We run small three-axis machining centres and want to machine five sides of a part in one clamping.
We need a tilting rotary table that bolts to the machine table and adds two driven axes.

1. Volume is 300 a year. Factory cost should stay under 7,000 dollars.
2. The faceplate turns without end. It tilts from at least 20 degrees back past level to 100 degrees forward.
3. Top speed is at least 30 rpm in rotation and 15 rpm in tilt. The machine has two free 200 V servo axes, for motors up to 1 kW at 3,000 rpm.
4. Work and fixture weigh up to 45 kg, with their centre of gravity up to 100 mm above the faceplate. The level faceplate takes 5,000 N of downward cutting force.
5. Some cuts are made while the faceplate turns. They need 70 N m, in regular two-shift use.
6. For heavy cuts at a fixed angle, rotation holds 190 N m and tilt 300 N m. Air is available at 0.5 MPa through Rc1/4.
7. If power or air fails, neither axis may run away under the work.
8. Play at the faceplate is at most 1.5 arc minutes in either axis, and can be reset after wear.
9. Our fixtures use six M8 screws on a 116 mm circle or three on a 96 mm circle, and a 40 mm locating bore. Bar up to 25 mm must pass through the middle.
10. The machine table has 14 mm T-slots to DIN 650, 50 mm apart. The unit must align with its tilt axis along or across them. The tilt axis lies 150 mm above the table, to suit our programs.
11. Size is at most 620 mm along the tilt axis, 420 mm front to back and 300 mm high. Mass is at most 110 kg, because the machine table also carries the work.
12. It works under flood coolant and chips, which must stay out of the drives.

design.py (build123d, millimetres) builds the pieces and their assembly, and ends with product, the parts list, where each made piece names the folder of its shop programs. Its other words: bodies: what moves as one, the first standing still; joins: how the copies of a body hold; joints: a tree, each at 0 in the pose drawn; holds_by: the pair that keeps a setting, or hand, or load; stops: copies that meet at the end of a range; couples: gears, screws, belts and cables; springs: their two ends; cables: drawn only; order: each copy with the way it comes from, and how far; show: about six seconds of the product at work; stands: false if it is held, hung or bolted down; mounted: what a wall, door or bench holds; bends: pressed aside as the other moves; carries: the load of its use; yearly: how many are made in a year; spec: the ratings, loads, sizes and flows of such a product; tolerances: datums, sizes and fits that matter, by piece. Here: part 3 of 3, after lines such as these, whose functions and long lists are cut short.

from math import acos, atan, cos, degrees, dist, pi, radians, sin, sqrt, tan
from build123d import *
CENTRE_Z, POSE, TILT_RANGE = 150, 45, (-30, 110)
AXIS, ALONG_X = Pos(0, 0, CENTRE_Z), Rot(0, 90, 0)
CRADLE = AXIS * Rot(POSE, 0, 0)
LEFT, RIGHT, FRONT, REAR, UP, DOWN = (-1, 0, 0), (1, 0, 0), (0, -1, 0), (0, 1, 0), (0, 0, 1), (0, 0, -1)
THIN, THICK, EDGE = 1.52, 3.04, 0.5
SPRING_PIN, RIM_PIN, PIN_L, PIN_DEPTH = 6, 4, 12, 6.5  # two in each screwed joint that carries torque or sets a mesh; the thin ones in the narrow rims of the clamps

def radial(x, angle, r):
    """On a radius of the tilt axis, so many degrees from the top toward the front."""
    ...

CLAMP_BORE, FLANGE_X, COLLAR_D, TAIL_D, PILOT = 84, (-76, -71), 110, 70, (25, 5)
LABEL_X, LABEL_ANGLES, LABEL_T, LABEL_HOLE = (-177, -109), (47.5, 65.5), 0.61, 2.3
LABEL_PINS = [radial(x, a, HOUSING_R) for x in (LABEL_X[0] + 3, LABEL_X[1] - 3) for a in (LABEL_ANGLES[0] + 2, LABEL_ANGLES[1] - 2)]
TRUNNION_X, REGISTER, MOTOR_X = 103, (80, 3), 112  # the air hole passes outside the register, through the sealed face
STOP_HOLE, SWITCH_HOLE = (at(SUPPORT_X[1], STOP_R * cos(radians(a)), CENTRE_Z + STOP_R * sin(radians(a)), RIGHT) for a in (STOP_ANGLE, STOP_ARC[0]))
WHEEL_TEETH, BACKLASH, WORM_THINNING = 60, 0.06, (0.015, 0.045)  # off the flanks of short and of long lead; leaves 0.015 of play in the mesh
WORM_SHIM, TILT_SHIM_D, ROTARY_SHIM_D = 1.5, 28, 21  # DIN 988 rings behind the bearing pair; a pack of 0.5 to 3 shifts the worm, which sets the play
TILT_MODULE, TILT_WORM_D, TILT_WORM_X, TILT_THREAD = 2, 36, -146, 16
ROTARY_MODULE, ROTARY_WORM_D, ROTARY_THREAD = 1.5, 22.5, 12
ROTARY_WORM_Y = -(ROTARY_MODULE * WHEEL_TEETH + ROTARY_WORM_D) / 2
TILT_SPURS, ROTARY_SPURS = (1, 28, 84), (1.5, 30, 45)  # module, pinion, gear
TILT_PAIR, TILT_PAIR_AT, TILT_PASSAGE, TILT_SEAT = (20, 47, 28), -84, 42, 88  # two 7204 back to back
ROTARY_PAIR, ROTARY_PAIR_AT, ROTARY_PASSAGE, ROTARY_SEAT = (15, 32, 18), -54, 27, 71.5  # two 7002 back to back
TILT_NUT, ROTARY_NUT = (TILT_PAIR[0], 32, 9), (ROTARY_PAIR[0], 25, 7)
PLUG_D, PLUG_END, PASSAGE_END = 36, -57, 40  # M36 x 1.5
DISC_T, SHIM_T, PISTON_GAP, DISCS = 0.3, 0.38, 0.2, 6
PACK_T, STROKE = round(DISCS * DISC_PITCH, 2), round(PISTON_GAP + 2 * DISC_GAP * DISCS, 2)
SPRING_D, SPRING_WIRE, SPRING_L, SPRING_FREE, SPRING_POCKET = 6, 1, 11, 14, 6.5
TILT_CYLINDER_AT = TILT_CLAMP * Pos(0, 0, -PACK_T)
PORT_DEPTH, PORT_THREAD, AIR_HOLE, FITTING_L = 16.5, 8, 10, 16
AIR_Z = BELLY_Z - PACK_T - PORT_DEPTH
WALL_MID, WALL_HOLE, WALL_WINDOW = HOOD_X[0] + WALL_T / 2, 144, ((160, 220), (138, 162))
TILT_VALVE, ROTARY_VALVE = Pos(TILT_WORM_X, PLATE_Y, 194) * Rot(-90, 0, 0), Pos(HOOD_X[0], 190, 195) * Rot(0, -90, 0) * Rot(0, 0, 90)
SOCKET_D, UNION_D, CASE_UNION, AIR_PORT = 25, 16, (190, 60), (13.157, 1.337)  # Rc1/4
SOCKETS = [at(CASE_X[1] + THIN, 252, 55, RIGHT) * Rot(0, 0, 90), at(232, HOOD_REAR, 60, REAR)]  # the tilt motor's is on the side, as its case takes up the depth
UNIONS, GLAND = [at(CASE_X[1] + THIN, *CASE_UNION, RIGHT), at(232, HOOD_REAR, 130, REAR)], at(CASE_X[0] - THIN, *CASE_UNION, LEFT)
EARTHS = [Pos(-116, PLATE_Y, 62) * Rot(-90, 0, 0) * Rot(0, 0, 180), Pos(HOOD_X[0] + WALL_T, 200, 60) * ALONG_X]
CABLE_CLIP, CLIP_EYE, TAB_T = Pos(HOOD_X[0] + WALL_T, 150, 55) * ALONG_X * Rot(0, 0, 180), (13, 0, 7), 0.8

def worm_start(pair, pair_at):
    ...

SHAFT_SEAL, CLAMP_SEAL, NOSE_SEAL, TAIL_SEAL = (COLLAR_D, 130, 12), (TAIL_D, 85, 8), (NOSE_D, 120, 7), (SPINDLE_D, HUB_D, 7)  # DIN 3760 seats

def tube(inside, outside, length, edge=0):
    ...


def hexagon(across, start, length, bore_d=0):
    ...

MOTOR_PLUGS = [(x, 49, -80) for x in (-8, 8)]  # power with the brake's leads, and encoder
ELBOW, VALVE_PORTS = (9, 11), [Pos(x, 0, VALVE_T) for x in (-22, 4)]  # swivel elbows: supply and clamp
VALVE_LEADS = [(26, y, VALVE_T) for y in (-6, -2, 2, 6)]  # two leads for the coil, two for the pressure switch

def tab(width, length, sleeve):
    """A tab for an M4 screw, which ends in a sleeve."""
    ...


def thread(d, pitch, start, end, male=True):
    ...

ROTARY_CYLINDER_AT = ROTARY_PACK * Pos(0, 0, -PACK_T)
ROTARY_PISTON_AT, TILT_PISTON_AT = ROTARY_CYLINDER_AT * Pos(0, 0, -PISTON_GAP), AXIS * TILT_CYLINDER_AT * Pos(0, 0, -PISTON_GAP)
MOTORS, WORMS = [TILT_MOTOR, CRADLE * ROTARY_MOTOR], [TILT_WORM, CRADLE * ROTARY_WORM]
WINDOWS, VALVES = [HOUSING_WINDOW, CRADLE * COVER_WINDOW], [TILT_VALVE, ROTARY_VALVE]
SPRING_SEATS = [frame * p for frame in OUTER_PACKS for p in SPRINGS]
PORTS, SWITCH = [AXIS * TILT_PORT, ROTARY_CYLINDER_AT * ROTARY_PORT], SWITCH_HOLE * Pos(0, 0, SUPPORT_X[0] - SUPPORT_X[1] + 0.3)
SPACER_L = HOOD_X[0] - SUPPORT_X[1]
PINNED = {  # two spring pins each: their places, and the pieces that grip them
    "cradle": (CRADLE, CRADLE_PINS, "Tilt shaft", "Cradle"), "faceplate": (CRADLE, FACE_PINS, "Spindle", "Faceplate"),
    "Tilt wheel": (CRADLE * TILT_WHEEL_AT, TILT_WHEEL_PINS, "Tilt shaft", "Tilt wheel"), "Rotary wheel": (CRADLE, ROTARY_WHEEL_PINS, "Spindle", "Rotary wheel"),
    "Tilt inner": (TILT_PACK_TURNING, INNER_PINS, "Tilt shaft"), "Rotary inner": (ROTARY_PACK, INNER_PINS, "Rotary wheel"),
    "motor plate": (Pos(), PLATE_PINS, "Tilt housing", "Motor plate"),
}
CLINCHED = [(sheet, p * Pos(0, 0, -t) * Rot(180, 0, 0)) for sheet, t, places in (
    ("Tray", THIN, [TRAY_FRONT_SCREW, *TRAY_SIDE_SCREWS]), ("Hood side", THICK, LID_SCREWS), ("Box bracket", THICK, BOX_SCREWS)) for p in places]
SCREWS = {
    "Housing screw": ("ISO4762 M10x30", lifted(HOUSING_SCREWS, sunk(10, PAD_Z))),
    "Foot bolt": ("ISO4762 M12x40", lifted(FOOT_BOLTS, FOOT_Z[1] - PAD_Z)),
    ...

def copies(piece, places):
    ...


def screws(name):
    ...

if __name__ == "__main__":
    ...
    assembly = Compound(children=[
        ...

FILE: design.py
        *copies(tab(8, 10, Pos(8, 0, 1.8) * ALONG_X * tube(0, 3.6, 8)), EARTHS),  # Earth terminal
        CABLE_CLIP * tab(12, CLIP_EYE[0], Pos(*CLIP_EYE) * Rot(90, 0, 0) * Pos(0, 0, -6) * tube(12, 13.6, 12)),  # Cable clip-1
        SWITCH * tube(0, 8, 45, EDGE),  # Home switch-1
        SWITCH_HOLE * hexagon(13, 0, 4, 8),  # Switch nut-1
        *screws("Housing screw"),  # Housing screw
        *screws("Foot bolt"),  # Foot bolt
        *screws("Cradle screw"),  # Cradle screw
        *screws("Plate screw"),  # Plate screw
        *screws("Faceplate screw"),  # Faceplate screw
        *screws("Tilt wheel screw"),  # Tilt wheel screw
        *screws("Rotary wheel screw"),  # Rotary wheel screw
        *screws("Disc screw"),  # Disc screw
        *screws("Motor screw"),  # Motor screw
        *screws("Wall screw"),  # Wall screw
        *screws("Ring screw"),  # Ring screw
        *screws("Trunnion screw"),  # Trunnion screw
        *screws("Bracket screw"),  # Bracket screw
        *screws("Tilt cylinder screw"),  # Tilt cylinder screw
        *screws("Rotary cylinder screw"),  # Rotary cylinder screw
        *screws("Gear cover screw"),  # Gear cover screw
        *screws("Valve screw"),  # Valve screw
        *screws("Cap screw"),  # Cap screw
        *screws("Front cover screw"),  # Front cover screw
        *screws("Tail cover screw"),  # Tail cover screw
        *screws("Tray screw"),  # Tray screw

        *screws("Hood screw"),  # Hood screw
        *screws("Lid screw"),  # Lid screw
        *screws("Box screw"),  # Box screw
        *screws("Case screw"),  # Case screw
        *screws("Window screw"),  # Window screw
        *screws("Earth screw"),  # Earth screw
        *screws("Cable clip screw"),  # Cable clip screw
        *screws("Drum screw"),  # Drum screw
        *screws("Pinion screw"),  # Pinion screw
        *screws("Side plug"),  # Side plug
    ])

YELLOW, BLACK = "#f8df78 paint", "blackened steel"
IRON, C45, ALLOY, CASE, BRONZE, SHEET = "cast iron", "steel C45", "alloy steel 42CrMo4", "case-hardening steel 16MnCr5", "phosphor bronze", "steel DC01"
MADE = {
    "Base": (C45, "steel"), "Tilt housing": (IRON, YELLOW), "Tail shim": ("mild steel S235", "steel"), "Tail support": (IRON, YELLOW), "Cradle": (IRON, YELLOW),
    "Front cover": (IRON, YELLOW), "Gear cover": (IRON, YELLOW), "Trunnion": (IRON, "cast iron"), "Tilt shaft": (ALLOY, "steel"), "Trunnion ring": (C45, BLACK),
    "Spindle": (ALLOY, "steel"), "Spindle ring": (C45, BLACK), "Faceplate": (ALLOY, "steel"), "Tilt wheel": (BRONZE, "bronze"), "Rotary wheel": (BRONZE, "bronze"),
    "Tilt worm": (CASE, "steel"), "Rotary worm": (CASE, "steel"), "Tilt gear": (CASE, "steel"), "Rotary gear": (CASE, "steel"), "Tilt pinion": (CASE, "steel"),
    "Rotary pinion": (CASE, "steel"), "Worm cap": (C45, YELLOW), "Bearing plug": (C45, BLACK), "Motor plate": ("aluminium 6061-T6", "aluminium"),
    "Tilt piston": (C45, "steel"), "Rotary piston": (C45, "steel"), "Tilt cylinder": (IRON, "cast iron"), "Rotary cylinder": (IRON, YELLOW),
    "Inner disc": ("spring steel", "steel"), "Outer disc": ("spring steel", "steel"), "Inner shim": (SHEET, "steel"), "Outer shim": (SHEET, "steel"),
    "Return spring": ("spring steel", "steel"), "Bezel": ("stainless steel 303", "stainless steel"), "Drum": (SHEET, YELLOW), "Scale": ("stainless steel 304", "stainless steel"),
    "Pointer": ("stainless spring steel 301", "stainless steel"), "Rating plate": ("aluminium 5052-H32", "aluminium"), "Cover wall": ("aluminium 5052-H32", YELLOW),
    **{name: (SHEET, YELLOW) for name in ("Tail cover", "Tray", "Hood", "Hood side", "Side lid", "Box bracket", "Valve box", "Motor case", "Case side", "Socket side")},
}
PIECES = {name: {"folder": name.lower().replace(" ", "_"), "material": material, "finish": finish} for name, (material, finish) in MADE.items()}
for name in ("Inner disc", "Outer disc"):
    PIECES[name]["flexible"] = True
PIECES["Tilt worm"]["threads"] = [thread(TILT_PAIR[0], 1, worm_start(TILT_PAIR, TILT_PAIR_AT), TILT_PAIR_AT)]
PIECES["Rotary worm"]["threads"] = [thread(ROTARY_PAIR[0], 1, worm_start(ROTARY_PAIR, ROTARY_PAIR_AT), ROTARY_PAIR_AT)]
PIECES["Bearing plug"]["threads"] = [thread(PLUG_D, 1.5, FLANGE_X[0] + 1, PLUG_END - 6)]  # locked and sealed with thread sealant
PIECES["Cradle"]["threads"] = [{"male": False, "d": PLUG_D, "pitch": 1.5, "from": [FLANGE_X[0], ROTARY_WORM_Y, 0], "to": [PLUG_END - 3, ROTARY_WORM_Y, 0]}]


def bought(name, material="steel", finish="steel", *threads, **more):
    return {"bought": name, "material": material, "finish": finish, **({"threads": list(threads)} if threads else {}), **more}


MOTOR = "AC servomotor 200 V 750 W, 2.4 N m, 3000 rpm, frame 80, IP67, keyed shaft 16 x 35, absolute encoder, thermal protector, spring-applied 24 V holding brake 2.4 N m"
PIECES |= {name: {"bought": size, "finish": "chrome" if name == "Window screw" else BLACK} for name, (size, _) in SCREWS.items()}
# Screws with a grip under their diameter are bought with a locking patch, which bears being undone
for name in ("Trunnion", "Faceplate", "Disc", "Bracket", "Tail cover", "Tray", "Hood", "Lid", "Box", "Case", "Cable clip", "Drum"):
    PIECES[name + " screw"]["bought"] += " with thread lock patch DIN 267-28"
PIECES |= {f"{name} {ring}": bought(kind) for ring in ("inner", "outer") for name, kind in (
    ("Tilt bearing", "crossed roller bearing RB10020, 100 x 150 x 20"), ("Spindle bearing", "crossed roller bearing RB8016, 80 x 120 x 16"),
    ("Tail bearing", "ball bearing 6824-2RS C3, 120 x 150 x 16"), ("Tilt pair", "angular contact ball bearing pair 7204 DB, 20 x 47 x 28"),
    ("Rotary pair", "angular contact ball bearing pair 7002 DB, 15 x 32 x 18"))}
PIECES |= {name: bought("lip seal DIN 3760 {} x {} x {} NBR".format(*size), "rubber NBR", "black rubber")
           for name, size in (("Shaft seal", SHAFT_SEAL), ("Clamp seal", CLAMP_SEAL), ("Nose seal", NOSE_SEAL), ("Tail seal", TAIL_SEAL))}
PIECES |= {name: bought("ORING " + size, "rubber NBR", "black rubber")
           for name, size in (("Piston O-ring", "123x3"), ("Hub O-ring", "50x3"), ("Cap O-ring", "44.5x1.5"), ("Window O-ring", "26x1.5"))}
PIECES |= {
    "Needle bearing": bought("drawn cup needle roller bearing HK1712, 17 x 23 x 12"),
    "Worm seal": bought("lip seal for needle bearings, G 17 x 23 x 3 NBR", "rubber NBR", "black rubber"),
    "Tilt lock nut": bought("self-locking bearing nut M20 x 1", "steel", "steel", thread(TILT_NUT[0], 1, 0, TILT_NUT[2], False)),
    "Rotary lock nut": bought("self-locking bearing nut M15 x 1", "steel", "steel", thread(ROTARY_NUT[0], 1, 0, ROTARY_NUT[2], False)),
    **{name + " worm shim": bought(f"shim rings DIN 988 {pair[0]} x {d}, pack of {WORM_SHIM}") for name, pair, d in (("Tilt", TILT_PAIR, TILT_SHIM_D), ("Rotary", ROTARY_PAIR, ROTARY_SHIM_D))},
    "Key": bought("parallel key DIN 6885 A 5 x 5 x 12"), "Clip": {"bought": "DIN6799 12"},
    "Servomotor": bought(MOTOR, "aluminium", "black paint", grams=3000), "Motor shaft": bought(MOTOR),
    "Window glass": bought("sight glass disc 30 x 3", "glass", "clear"),
    "Housing filler": bought("screw plug DIN 908 M14 x 1.5 with sealing ring", "brass", "brass", thread(14, 1.5, 0, -12)),
    "Cradle filler": bought("hexagon oil plug M12 x 1.5 with sealing ring", "brass", "brass", thread(12, 1.5, 0, -10)),
    "Drain plug": bought("hexagon oil plug M10 x 1 with sealing ring", "steel", "zinc steel", thread(10, 1, 0, -8)),
    "Dowel": {"bought": "ISO2338 8x24"}, "Stop pin": bought("hardened dowel pin ISO 8734 6 x 30", "bearing steel 100Cr6"), "Drive pin": bought("round head grooved pin ISO 8746 2 x 5"),
    **{name: bought(f"slotted spring pin ISO 8752 {d} x {PIN_L}", "spring steel", BLACK) for name, d in (("Spring pin", SPRING_PIN), ("Rim pin", RIM_PIN))}, "Clinch nut": {"bought": "CLINCH M6"},
    "Spacer": bought("hexagon spacer M6 x 40, male and female", "steel", "zinc steel", thread(6, 1, 0, -10), thread(6, 1, SPACER_L, SPACER_L - 12, False)),
    "Solenoid valve": bought("3/2 solenoid air valve 24 V 1 W, with pressure switch, silencer and push-in elbows", "aluminium", "grey plastic", grams=90),
    "Air fitting": bought("push-in air fitting M5 for 4 mm hose, with inner hexagon and sealing ring", "brass", "nickel", thread(5, 0.8, 0, -4)),
    "Hose grommet": bought("rubber grommet 4 x 10 x 10", "rubber NBR", "black rubber"),
    "Hose gland": {"bought": "GLAND M16"}, "Gland nut": bought("lock nut M16 x 1.5", "brass", "nickel", thread(UNION_D, 1.5, -THIN - 5, -THIN, False)),
    "Earth terminal": bought("toothed ring terminal M4 for 1.5 mm2", "copper", "zinc steel"), "Cable clip": bought("lined P-clip 12 mm", "steel", "zinc steel"),
    "Air union": bought("bulkhead air union M16 x 1.5, Rc1/4 to push-in 4 mm", "brass", "nickel", thread(UNION_D, 1.5, 0, -16), thread(*AIR_PORT, 12, 2, False)), "Union nut": {"bought": "ISO4035 M16x1.5"},
    "Cable socket": bought("hybrid servo bulkhead socket M25 x 1.5, 250 V 10 A, with earth", "brass", "nickel", thread(SOCKET_D, 1.5, 0, -12)),
    "Socket nut": bought("lock nut M25 x 1.5", "brass", "nickel", thread(SOCKET_D, 1.5, 0, 4, False)),
    "Home switch": bought("inductive proximity switch M8 x 1, 24 V, 2 mm", "stainless steel", "stainless steel", thread(8, 1, 0, 40)), "Switch nut": {"bought": "ISO4035 M8x1"},
}


def one(*names):
    return [name + "-1" for name in names]


def some(name, first, last):
    return [f"{name}-{k}" for k in range(first, last + 1)]


def every(name):
    return some(name, 1, len(SCREWS[name][1]))


def point(place, *local):
    return [round(v, 3) for v in (place * Pos(*local)).position]


def way(place, *local):
    return [round(v, 6) for v in (place * Pos(*(local or UP))).position - place.position]


def put(names, out, travel=60, **more):
    return {"put": names, "from": list(out), "travel": travel, **more}


def drive_in(name, first=1, last=None):
    """Screws go in along their own axes; those that point one way share a step."""
    places, steps = SCREWS[name][1], {}
    for k in range(first, (last or len(places)) + 1):
        steps.setdefault(tuple(round(v, 4) + 0 for v in way(places[k - 1])), []).append(f"{name}-{k}")
    return [put(names, out, int(SCREWS[name][0].split("x")[1]) + 10) for out, names in steps.items()]


def group(name, first, *steps):
    return {"group": name, "steps": [{"put": first}, *steps]}


def pins(*joints):
    return [f"Spring pin-{2 * list(PINNED).index(joint) + k}" for joint in joints for k in (1, 2)]


def clinch(sheet):
    return [put([f"Clinch nut-{k + 1}"], way(p), 8) for k, (name, p) in enumerate(CLINCHED) if name == sheet]


def clamp_steps(name, leaves, out, rim_pins, screws, springs, seals):
    return [put(pins(name + " inner") + some("Rim pin", *rim_pins), out, 20),
            *(put([f"{leaf}-{k}"], out) for k in range(leaves[0], leaves[1] + 1) for leaf in ("Outer shim", "Inner disc", "Outer disc", "Inner shim")), *drive_in("Disc screw", *screws),
            group(name + " piston", one(name + " piston"), *(put([seal], out, 40) for seal in seals)),
            group(name + " clamp", one(name + " cylinder"), put([f"@{name} piston"], [-v for v in out]), put(some("Return spring", *springs), [-v for v in out])),
            put([f"@{name} clamp"], out), *drive_in(name + " cylinder screw")]

def worm_steps(name, k, lead):
    along, back = way(WORMS[k - 1]), way(WORMS[k - 1], *DOWN)
    return [put([f"Needle bearing-{k}"], along, 40),
            group(name + " worm set", one(name + " worm"), put(one(name + " worm shim"), back, 45),
                  put(one(name + " pair inner", name + " pair outer"), back, 40), put(one(name + " lock nut"), back, 20)),
            put([f"@{name} worm set"], back, 210, lead=lead, at=point(WORMS[k - 1], 0, 0, 0)), put([f"Worm seal-{k}"], along, 40)]


def gear_steps(name, k):
    return [{"put": [f"Key-{k}"], "path": [way(WORMS[k - 1], 3.2, 0, 0), way(WORMS[k - 1], 0, 0, 30)]}, put(one(name + " gear"), way(WORMS[k - 1]), 30), put([f"Clip-{k}"], way(WORMS[k - 1], *RIGHT), 20)]


def motor_steps(name, k):
    return [group(name + " motor", [f"Servomotor-{k}", f"Motor shaft-{k}"], put(one(name + " pinion"), way(MOTORS[k - 1]), 40), *drive_in("Pinion screw", k, k)),
            put([f"@{name} motor"], way(MOTORS[k - 1], *DOWN)), *drive_in("Motor screw", 4 * k - 3, 4 * k)]


def window_steps(k):
    return [*(put([f"{name}-{k}"], way(WINDOWS[k - 1]), 20) for name in ("Window O-ring", "Window glass", "Bezel")), *drive_in("Window screw", 4 * k - 3, 4 * k)]


def bulkhead_steps(body, nut, k, place):
    return [put([f"{body}-{k}"], way(place), 30), put([f"{nut}-{k}"], way(place, *DOWN), 20)]


def line(d, colour, *through):
    return {"d": d, "finish": colour, "through": [list(t) for t in through]}


def end(body, place, spot, out=UP):
    return (body, point(place, *spot), way(place, *out))


def elbow(place, port, angle, out):
    """The mouth of a valve's elbow, swivelled so far."""
    return end("frame", place * VALVE_PORTS[port] * Rot(0, 0, angle), (ELBOW[0] / 2, 0, 6), out)


TOP, BELOW, AHEAD = way(CRADLE), way(CRADLE, *DOWN), way(CRADLE, *FRONT)
TILT_RATIO, ROTARY_RATIO = (WHEEL_TEETH * spurs[2] / spurs[1] for spurs in (TILT_SPURS, ROTARY_SPURS))
SWING = [a - POSE for a in TILT_RANGE]
TILT_LEAVES, ROTARY_LEAVES = (1, DISCS), (DISCS + 1, 2 * DISCS)
POLES = [(x, y, -12) for x in (-7.5, -2.5, 2.5, 7.5) for y in (-6, 0, 6)]
MOTOR_LEADS, TILT_LOOP = ("orange plastic", "black plastic"), [(29, 180, 212, (0.6, -0.8, 0)), (50, 152, 177, DOWN), (50, 152, 83, DOWN), (29, 180, 48, (-0.6, 0.8, 0))]
product = {
    "name": "Two-axis CNC tilting rotary table",
    "yearly": 300,
    "pieces": PIECES,
    "bodies": {
        "frame": [],
        "cradle": [*one("Cradle", "Front cover", "Gear cover", "Trunnion", "Tilt shaft", "Tilt wheel", "Spindle ring", "Bearing plug", "Rotary cylinder", "Scale", "Tilt bearing inner",
                        "Spindle bearing outer", "Tail bearing inner", "Rotary pair outer", "Nose seal", "Tail seal", "Cradle filler", "Hose grommet"),
                   *pins("cradle", "Tilt wheel", "Tilt inner"), *some("Rim pin", 3, 4), "Air fitting-2", "Worm seal-2",
                   "Needle bearing-2", "Servomotor-2", "Bezel-2", "Window glass-2", "Window O-ring-2", *some("Inner disc", *TILT_LEAVES), *some("Inner shim", *TILT_LEAVES),
                   *some("Outer disc", *ROTARY_LEAVES), *some("Outer shim", *ROTARY_LEAVES), *some("Return spring", 9, 16), *some("Disc screw", 1, 4), *some("Motor screw", 5, 8),
                   *some("Ring screw", 9, 16), *some("Window screw", 5, 8),
                   *(c for n in ("Cradle screw", "Tilt wheel screw", "Trunnion screw", "Rotary cylinder screw", "Gear cover screw", "Front cover screw") for c in every(n))],
        "spindle": [*one("Spindle", "Faceplate", "Rotary wheel", "Spindle bearing inner"), *some("Inner disc", *ROTARY_LEAVES), *some("Inner shim", *ROTARY_LEAVES),
                    *some("Disc screw", 5, 8), *pins("faceplate", "Rotary wheel", "Rotary inner"), *every("Faceplate screw"), *every("Rotary wheel screw")],
        **{name.lower() + " worm": [*one(name + " worm", name + " worm shim", name + " gear", name + " pair inner", name + " lock nut"), f"Key-{k}", f"Clip-{k}"] for k, name in ((1, "Tilt"), (2, "Rotary"))},
        **{name.lower() + " rotor": [*one(name + " pinion"), f"Motor shaft-{k}", f"Pinion screw-{k}"] for k, name in ((1, "Tilt"), (2, "Rotary"))},
        "tilt piston": one("Tilt piston", "Piston O-ring"),
        "rotary piston": [*one("Rotary piston", "Hub O-ring"), "Piston O-ring-2"],
    },
    "joins": [
        # The first four are light k5 fits; a shoulder and a wheel or nut clamp the ring
        *([*one(a, b), "press"] for a, b in (
            ("Tilt bearing inner", "Tilt shaft"), ("Spindle bearing inner", "Spindle"), ("Tilt pair inner", "Tilt worm"), ("Rotary pair inner", "Rotary worm"),
            ("Tail bearing inner", "Trunnion"), ("Shaft seal", "Trunnion ring"), ("Nose seal", "Spindle ring"), ("Tail seal", "Rotary cylinder"),
            ("Clamp seal", "Tilt housing"), ("Hose grommet", "Trunnion"))),
        *([f"{name}-{k}", seat, "press"] for name in ("Needle bearing", "Worm seal") for k, seat in ((1, "Tilt housing-1"), (2, "Cradle-1"))),
        *([c, holder, "press"] for c, upright in zip(some("Dowel", 1, 4), ("Tilt housing", "Tilt housing", "Tail support", "Tail support")) for holder in one("Base", upright)),
        *([c, "Tilt housing-1", "press"] for c in some("Drive pin", 1, 4)),
        *([c, holder, "press"] for joint, (_, _, *holders) in PINNED.items() for c in pins(joint) for holder in one(*holders)),
        *([c, holder, "press"] for c, holder in zip(some("Rim pin", 1, 4), one("Tilt housing", "Tilt housing", "Cradle", "Cradle"))),
        *([f"Clinch nut-{k + 1}", *one(sheet), "press"] for k, (sheet, _) in enumerate(CLINCHED)),
        ["Stop pin-1", "Tail support-1", "glue"],  # retaining compound
        ["Scale-1", "Cradle-1", "glue"], ["Scale-1", "Trunnion-1", "glue"],
        ["Hood-1", "Hood side-1", "weld"], *([c, "Motor case-1", "weld"] for c in one("Case side", "Socket side")),  # TIG, ground flush
    ],
    "joints": [
        {"name": "tilt motor", "type": "hinge", "on": "frame", "moves": "tilt rotor", "at": point(MOTORS[0], 0, 0, 0), "axis": REAR, "range": [a * TILT_RATIO for a in SWING]},
        {"name": "tilt worm", "type": "hinge", "on": "frame", "moves": "tilt worm", "at": point(WORMS[0], 0, 0, 0), "axis": REAR},
        {"name": "tilt", "type": "hinge", "on": "frame", "moves": "cradle", "at": [0, 0, CENTRE_Z], "axis": RIGHT, "range": SWING, "holds_by": one("Tilt worm", "Tilt wheel")},
        {"name": "rotary motor", "type": "hinge", "on": "cradle", "moves": "rotary rotor", "at": point(MOTORS[1], 0, 0, 0), "axis": RIGHT},
        {"name": "rotary worm", "type": "hinge", "on": "cradle", "moves": "rotary worm", "at": point(WORMS[1], 0, 0, 0), "axis": RIGHT},
        {"name": "rotary", "type": "hinge", "on": "cradle", "moves": "spindle", "at": [0, 0, CENTRE_Z], "axis": TOP, "holds_by": one("Rotary worm", "Rotary wheel")},
        {"name": "tilt clamp", "type": "slide", "on": "frame", "moves": "tilt piston", "at": point(TILT_PISTON_AT, 0, 0, 0), "axis": RIGHT, "range": [0, STROKE], "holds_by": "load"},
        {"name": "rotary clamp", "type": "slide", "on": "cradle", "moves": "rotary piston", "at": point(ROTARY_PISTON_AT, 0, 0, 0), "axis": TOP, "range": [0, STROKE], "holds_by": "load"},
    ],
    "stops": [*({"joint": "tilt", "at": a, "between": one("Trunnion", "Stop pin")} for a in SWING),
              {"joint": "tilt clamp", "at": 0, "between": one("Tilt piston", "Tilt cylinder")}, {"joint": "rotary clamp", "at": 0, "between": one("Rotary piston", "Rotary cylinder")}],
    # The piston bends every disc of its pack until all faces touch; the two that it meets are named
    "bends": [[f"{disc}-{leaves[1]}", piston] for leaves, piston in zip((TILT_LEAVES, ROTARY_LEAVES), one("Tilt piston", "Rotary piston")) for disc in ("Outer disc", "Inner disc")],
    "couples": [c for name, spurs in (("Tilt", TILT_SPURS), ("Rotary", ROTARY_SPURS)) for c in (
        {"follows": name.lower() + " worm", "drive": name.lower() + " motor", "ratio": -spurs[1] / spurs[2], "between": one(name + " gear", name + " pinion")},
        {"follows": name.lower(), "drive": name.lower() + " worm", "ratio": -1 / WHEEL_TEETH, "between": one(name + " wheel", name + " worm")})],
    "springs": [{"copy": f"Return spring-{k + 1}", "from": [("frame", "cradle")[k // 8], point(p, 0, 0, 0)], "to": [("tilt piston", "rotary piston")[k // 8], point(p, 0, 0, -SPRING_L)]}
                for k, p in enumerate(SPRING_SEATS)],

    "cables": [
        # Power and encoder, in bends of about 5 d; those of the tilt motor pass it on either side
        *(line(6, colour, end("frame", MOTORS[0], plug, REAR), *(("frame", (TILT_WORM_X + side * dx, y, z), (side * u, v, w)) for dx, y, z, (u, v, w) in TILT_LOOP), *via, end("frame", SOCKETS[0], pole))
          for plug, pole, colour, side, via in zip(MOTOR_PLUGS, POLES[::2], MOTOR_LEADS, (-1, 1), ([], [("frame", (-131, 224, 48), REAR)]))),
        # Those of the rotary motor lie round it in a slack loop, which the tilt winds and unwinds
        *(line(6, colour, end("cradle", MOTORS[1], plug, REAR), end("cradle", MOTORS[1] * Pos(*plug), (-38, 38, -10 - dx), LEFT), end("cradle", CRADLE * radial(202 + dx, -65, 100 - dx), (0, 0, 0), REAR),
               end("frame", AXIS * radial(202 + dx, -100, 100 - dx), (0, 0, 0), REAR), end("frame", CABLE_CLIP * Pos(*CLIP_EYE), (0, 0, dx - 3), FRONT), end("frame", SOCKETS[1], pole))
          for plug, pole, colour, dx in zip(MOTOR_PLUGS, POLES[::2], MOTOR_LEADS, (0, 6))),
        *(line(1.5, colour, end("frame", VALVES[k], lead), *via, end("frame", SOCKETS[k], pole))
          for lead, pole, colour, dy in zip(VALVE_LEADS, POLES[3:], ("red plastic", "blue plastic", "white plastic", "grey plastic"), (0, 2, 4, 6))
          for k, via in ((0, [("frame", (-96, 206 - dy, 130), DOWN)]), (1, [("frame", (140 + dy, 214, 178), DOWN), ("frame", (WALL_MID, 206 + dy, 150), RIGHT)]))),
        *(line(1.5, colour, end("frame", SWITCH, (2 * k, 0, 45)), ("frame", (WALL_MID, -20 + 3 * k, 90), RIGHT), ("frame", (215 + 3 * k, 60, 50), REAR), end("frame", SOCKETS[1], POLES[8 + k]))
          for k, colour in ((-1, "brown plastic"), (0, "black plastic"), (1, "blue plastic"))),
        *(line(2.5, "green and yellow plastic", end("frame", earth, (16, 0, 1.8), RIGHT), *via, end("frame", socket, POLES[10]))
          for earth, via, socket in zip(EARTHS, ([("frame", (-150, 173, 66), REAR)], [("frame", (212, 195, 26), RIGHT)]), SOCKETS)),
        # Air hoses, in bends of about 5 d
        line(4, "blue plastic", end("frame", UNIONS[0], (0, 0, -16), DOWN), *(("frame", (-203, 141, z), UP) for z in (90, 162)), elbow(TILT_VALVE, 0, 180, LEFT)),
        line(4, "blue plastic", elbow(TILT_VALVE, 1, 30, RIGHT), ("frame", (-98, 143, 135), DOWN), end("frame", GLAND, (0, 0, -8)), end("frame", GLAND, (0, 0, 25)),
             ("frame", (-265, 180, 90), UP), end("frame", PORTS[0], (0, 0, FITTING_L), DOWN)),
        line(4, "blue plastic", end("frame", UNIONS[1], (0, 0, -16), DOWN), ("frame", (WALL_MID, 172, 148), LEFT), elbow(ROTARY_VALVE, 0, 90, LEFT)),
        line(4, "blue plastic", elbow(ROTARY_VALVE, 1, 90, RIGHT), ("frame", (WALL_MID, 194, 157), RIGHT), ("frame", (255, 100, 110), FRONT),
             *(("cradle", point(CRADLE, x, 0, z), LEFT) for x, z in ((215, AIR_Z - 8), (MOTOR_X, AIR_Z))), end("cradle", PORTS[1], (0, 0, FITTING_L), DOWN)),
    ],
    "order": [
        group("cradle unit", one("Cradle"),
              group("spindle unit", one("Spindle"), put(one("Spindle bearing inner", "Spindle bearing outer"), BELOW, 120), put(pins("Rotary wheel"), BELOW, 100),
                    put(one("Rotary wheel"), BELOW, 110), *drive_in("Rotary wheel screw"), put(pins("faceplate"), TOP, 20)),
              put(["@spindle unit"], TOP, 160),
              group("nose ring", one("Spindle ring"), put(one("Nose seal"), TOP, 20)), put(["@nose ring"], TOP), *drive_in("Ring screw", 9, 16),
              *worm_steps("Rotary", 2, pi * ROTARY_MODULE), put(one("Bearing plug"), LEFT, 30), *gear_steps("Rotary", 2),
              # The faceplate is pressed onto its pins with the spindle's end on an anvil, before the clamp covers it
              put(one("Faceplate"), TOP, 30), *drive_in("Faceplate screw"),
              *clamp_steps("Rotary", ROTARY_LEAVES, BELOW, (3, 4), (5, 8), (9, 16), ["Piston O-ring-2", "Hub O-ring-1"]), put(one("Tail seal"), BELOW, 20), put(["Air fitting-2"], RIGHT, 40),
              put(one("Trunnion"), RIGHT, 20), *drive_in("Trunnion screw"), put(one("Hose grommet"), RIGHT, 30), *motor_steps("Rotary", 2),
              put(one("Scale"), RIGHT, 180), put(one("Tail bearing inner", "Tail bearing outer"), RIGHT, 170),
              put(one("Gear cover"), AHEAD, 30), *drive_in("Gear cover screw"), put(one("Front cover"), AHEAD, 20), *drive_in("Front cover screw"), *window_steps(2),
              put(one("Cradle filler"), TOP, 20)),
        group("head", one("Tilt housing"), put(one("Drain plug", "Side plug"), RIGHT, 20),
              group("tilt spindle", one("Tilt shaft"), put(one("Tilt bearing inner", "Tilt bearing outer"), LEFT, 120), put(pins("Tilt wheel"), LEFT, 100),
                    put(one("Tilt wheel"), LEFT, 100), *drive_in("Tilt wheel screw"), put(pins("cradle"), RIGHT, 20)),
              put(["@tilt spindle"], RIGHT, 130),
              group("tilt ring", one("Trunnion ring"), put(one("Shaft seal"), RIGHT, 20)), put(["@tilt ring"], RIGHT, 40), *drive_in("Ring screw", 1, 8),
              *worm_steps("Tilt", 1, pi * TILT_MODULE), *gear_steps("Tilt", 1), put(["@cradle unit"], RIGHT, 20), *drive_in("Cradle screw"),
              put(one("Clamp seal"), LEFT, 20), *clamp_steps("Tilt", TILT_LEAVES, LEFT, (1, 2), (1, 4), (1, 8), ["Piston O-ring-1"]),
              put(one("Drum"), LEFT), *drive_in("Drum screw"), put(one("Air fitting"), REAR, 25)),
        # Dowels and housing screws go in from below, with the base on trestles
        group("bed", one("Base"), put(one("Tail shim"), UP), group("tail", one("Tail support"), put(one("Stop pin"), LEFT, 40)), put(["@tail"], UP), *drive_in("Foot bolt"),
              put(["@head"], LEFT, 200), *drive_in("Housing screw"), put(some("Dowel", 1, 4), DOWN)),
        {"put": ["@bed"]},
        group("cap", one("Worm cap"), put(one("Cap O-ring"), REAR, 15)), put(["@cap"], FRONT, 20), *drive_in("Cap screw"),
        put(pins("motor plate"), REAR, 20), put(one("Motor plate"), REAR), *drive_in("Plate screw"), *motor_steps("Tilt", 1), put(one("Solenoid valve"), REAR), *drive_in("Valve screw", 1, 2),
        put(one("Earth terminal"), REAR, 20), *drive_in("Earth screw", 1, 1),
        group("case", one("Motor case"), put(one("Socket side"), RIGHT), put(one("Case side"), LEFT), *bulkhead_steps("Cable socket", "Socket nut", 1, SOCKETS[0]),
              *bulkhead_steps("Air union", "Union nut", 1, UNIONS[0]), *bulkhead_steps("Hose gland", "Gland nut", 1, GLAND)),
        put(["@case"], REAR, 210), *drive_in("Case screw"),
        put(one("Home switch"), RIGHT), put(one("Switch nut"), RIGHT, 30), put(some("Spacer", 1, 4), RIGHT, 20),
        put(one("Tail cover"), UP, 220), put(one("Pointer"), UP, 20), *drive_in("Tail cover screw"),
        group("wall", one("Cover wall"), group("bracket", one("Box bracket"), *clinch("Box bracket")), put(["@bracket"], LEFT), *drive_in("Bracket screw"),
              put(["Solenoid valve-2"], LEFT), *drive_in("Valve screw", 3, 4), put(["Earth terminal-2", "Cable clip-1"], RIGHT, 20), *drive_in("Earth screw", 2, 2), *drive_in("Cable clip screw"),
              group("tray", one("Tray"), *clinch("Tray")), put(["@tray"], RIGHT, 120), *drive_in("Tray screw"),
              *bulkhead_steps("Cable socket", "Socket nut", 2, SOCKETS[1]), *bulkhead_steps("Air union", "Union nut", 2, UNIONS[1]), put(one("Valve box"), LEFT), *drive_in("Box screw")),
        put(["@wall"], RIGHT, 120), *drive_in("Wall screw"),
        group("hood", one("Hood side"), *clinch("Hood side"), put(one("Hood"), LEFT, 20)), put(["@hood"], RIGHT, 120), *drive_in("Hood screw"), put(one("Side lid"), RIGHT, 20), *drive_in("Lid screw"),
        *window_steps(1), put(one("Rating plate"), way(radial(0, sum(LABEL_ANGLES) / 2, 0)), 20), *(put([f"Drive pin-{k + 1}"], way(p), 10) for k, p in enumerate(LABEL_PINS)),
        put(one("Housing filler"), UP, 20),
    ],
    "show": [
        {"move": {"tilt motor": -POSE * TILT_RATIO}, "seconds": 1},
        {"move": {"rotary motor": 180 * ROTARY_RATIO}, "seconds": 1.2},
        {"move": {"tilt motor": (90 - POSE) * TILT_RATIO}, "seconds": 1.5},
        {"move": {"rotary motor": 360 * ROTARY_RATIO}, "seconds": 1},
        {"move": {"tilt clamp": STROKE, "rotary clamp": STROKE}, "seconds": 0.3},
        {"move": {"tilt clamp": 0, "rotary clamp": 0}, "seconds": 0.2},
        {"move": {"tilt motor": 0}, "seconds": 1},
    ],
    "tolerances": {"together": [["Base", "Tilt housing"], ["Base", "Tail support"]]},
    "carries": [{"on": one("Faceplate"), "newtons": 490}],
    "stands": False,
    "mounted": one("Base"),
    "spec": {
        "volts": 200, "watts": 1500, "grams": 99000,
        "work": [{"drive": "tilt motor", "by": "motor", "out": "tilt", "travel": TILT_RANGE[1] - TILT_RANGE[0], "newtons": 98000, "rated": 2400},
                 {"drive": "rotary motor", "by": "motor", "out": "rotary", "newtons": 72000, "rated": 2400}],
        "flows": [{"of": "air", "bar": 5, "in": point(port, 0, 0, -1), "out": point(cylinder, 0, 45, -18), "bore": 2}
                  for port, cylinder in zip(PORTS, (AXIS * TILT_CYLINDER_AT, ROTARY_CYLINDER_AT))],
        "loads": [{"on": "Faceplate-1", "newtons": 5880, "way": BELOW}, {"joint": "rotary", "newton_metres": 72}, {"joint": "tilt", "newton_metres": 98},
                  {"in": "Tilt cylinder-1", "bar": 5}, {"in": "Rotary cylinder-1", "bar": 5}],
    },
}
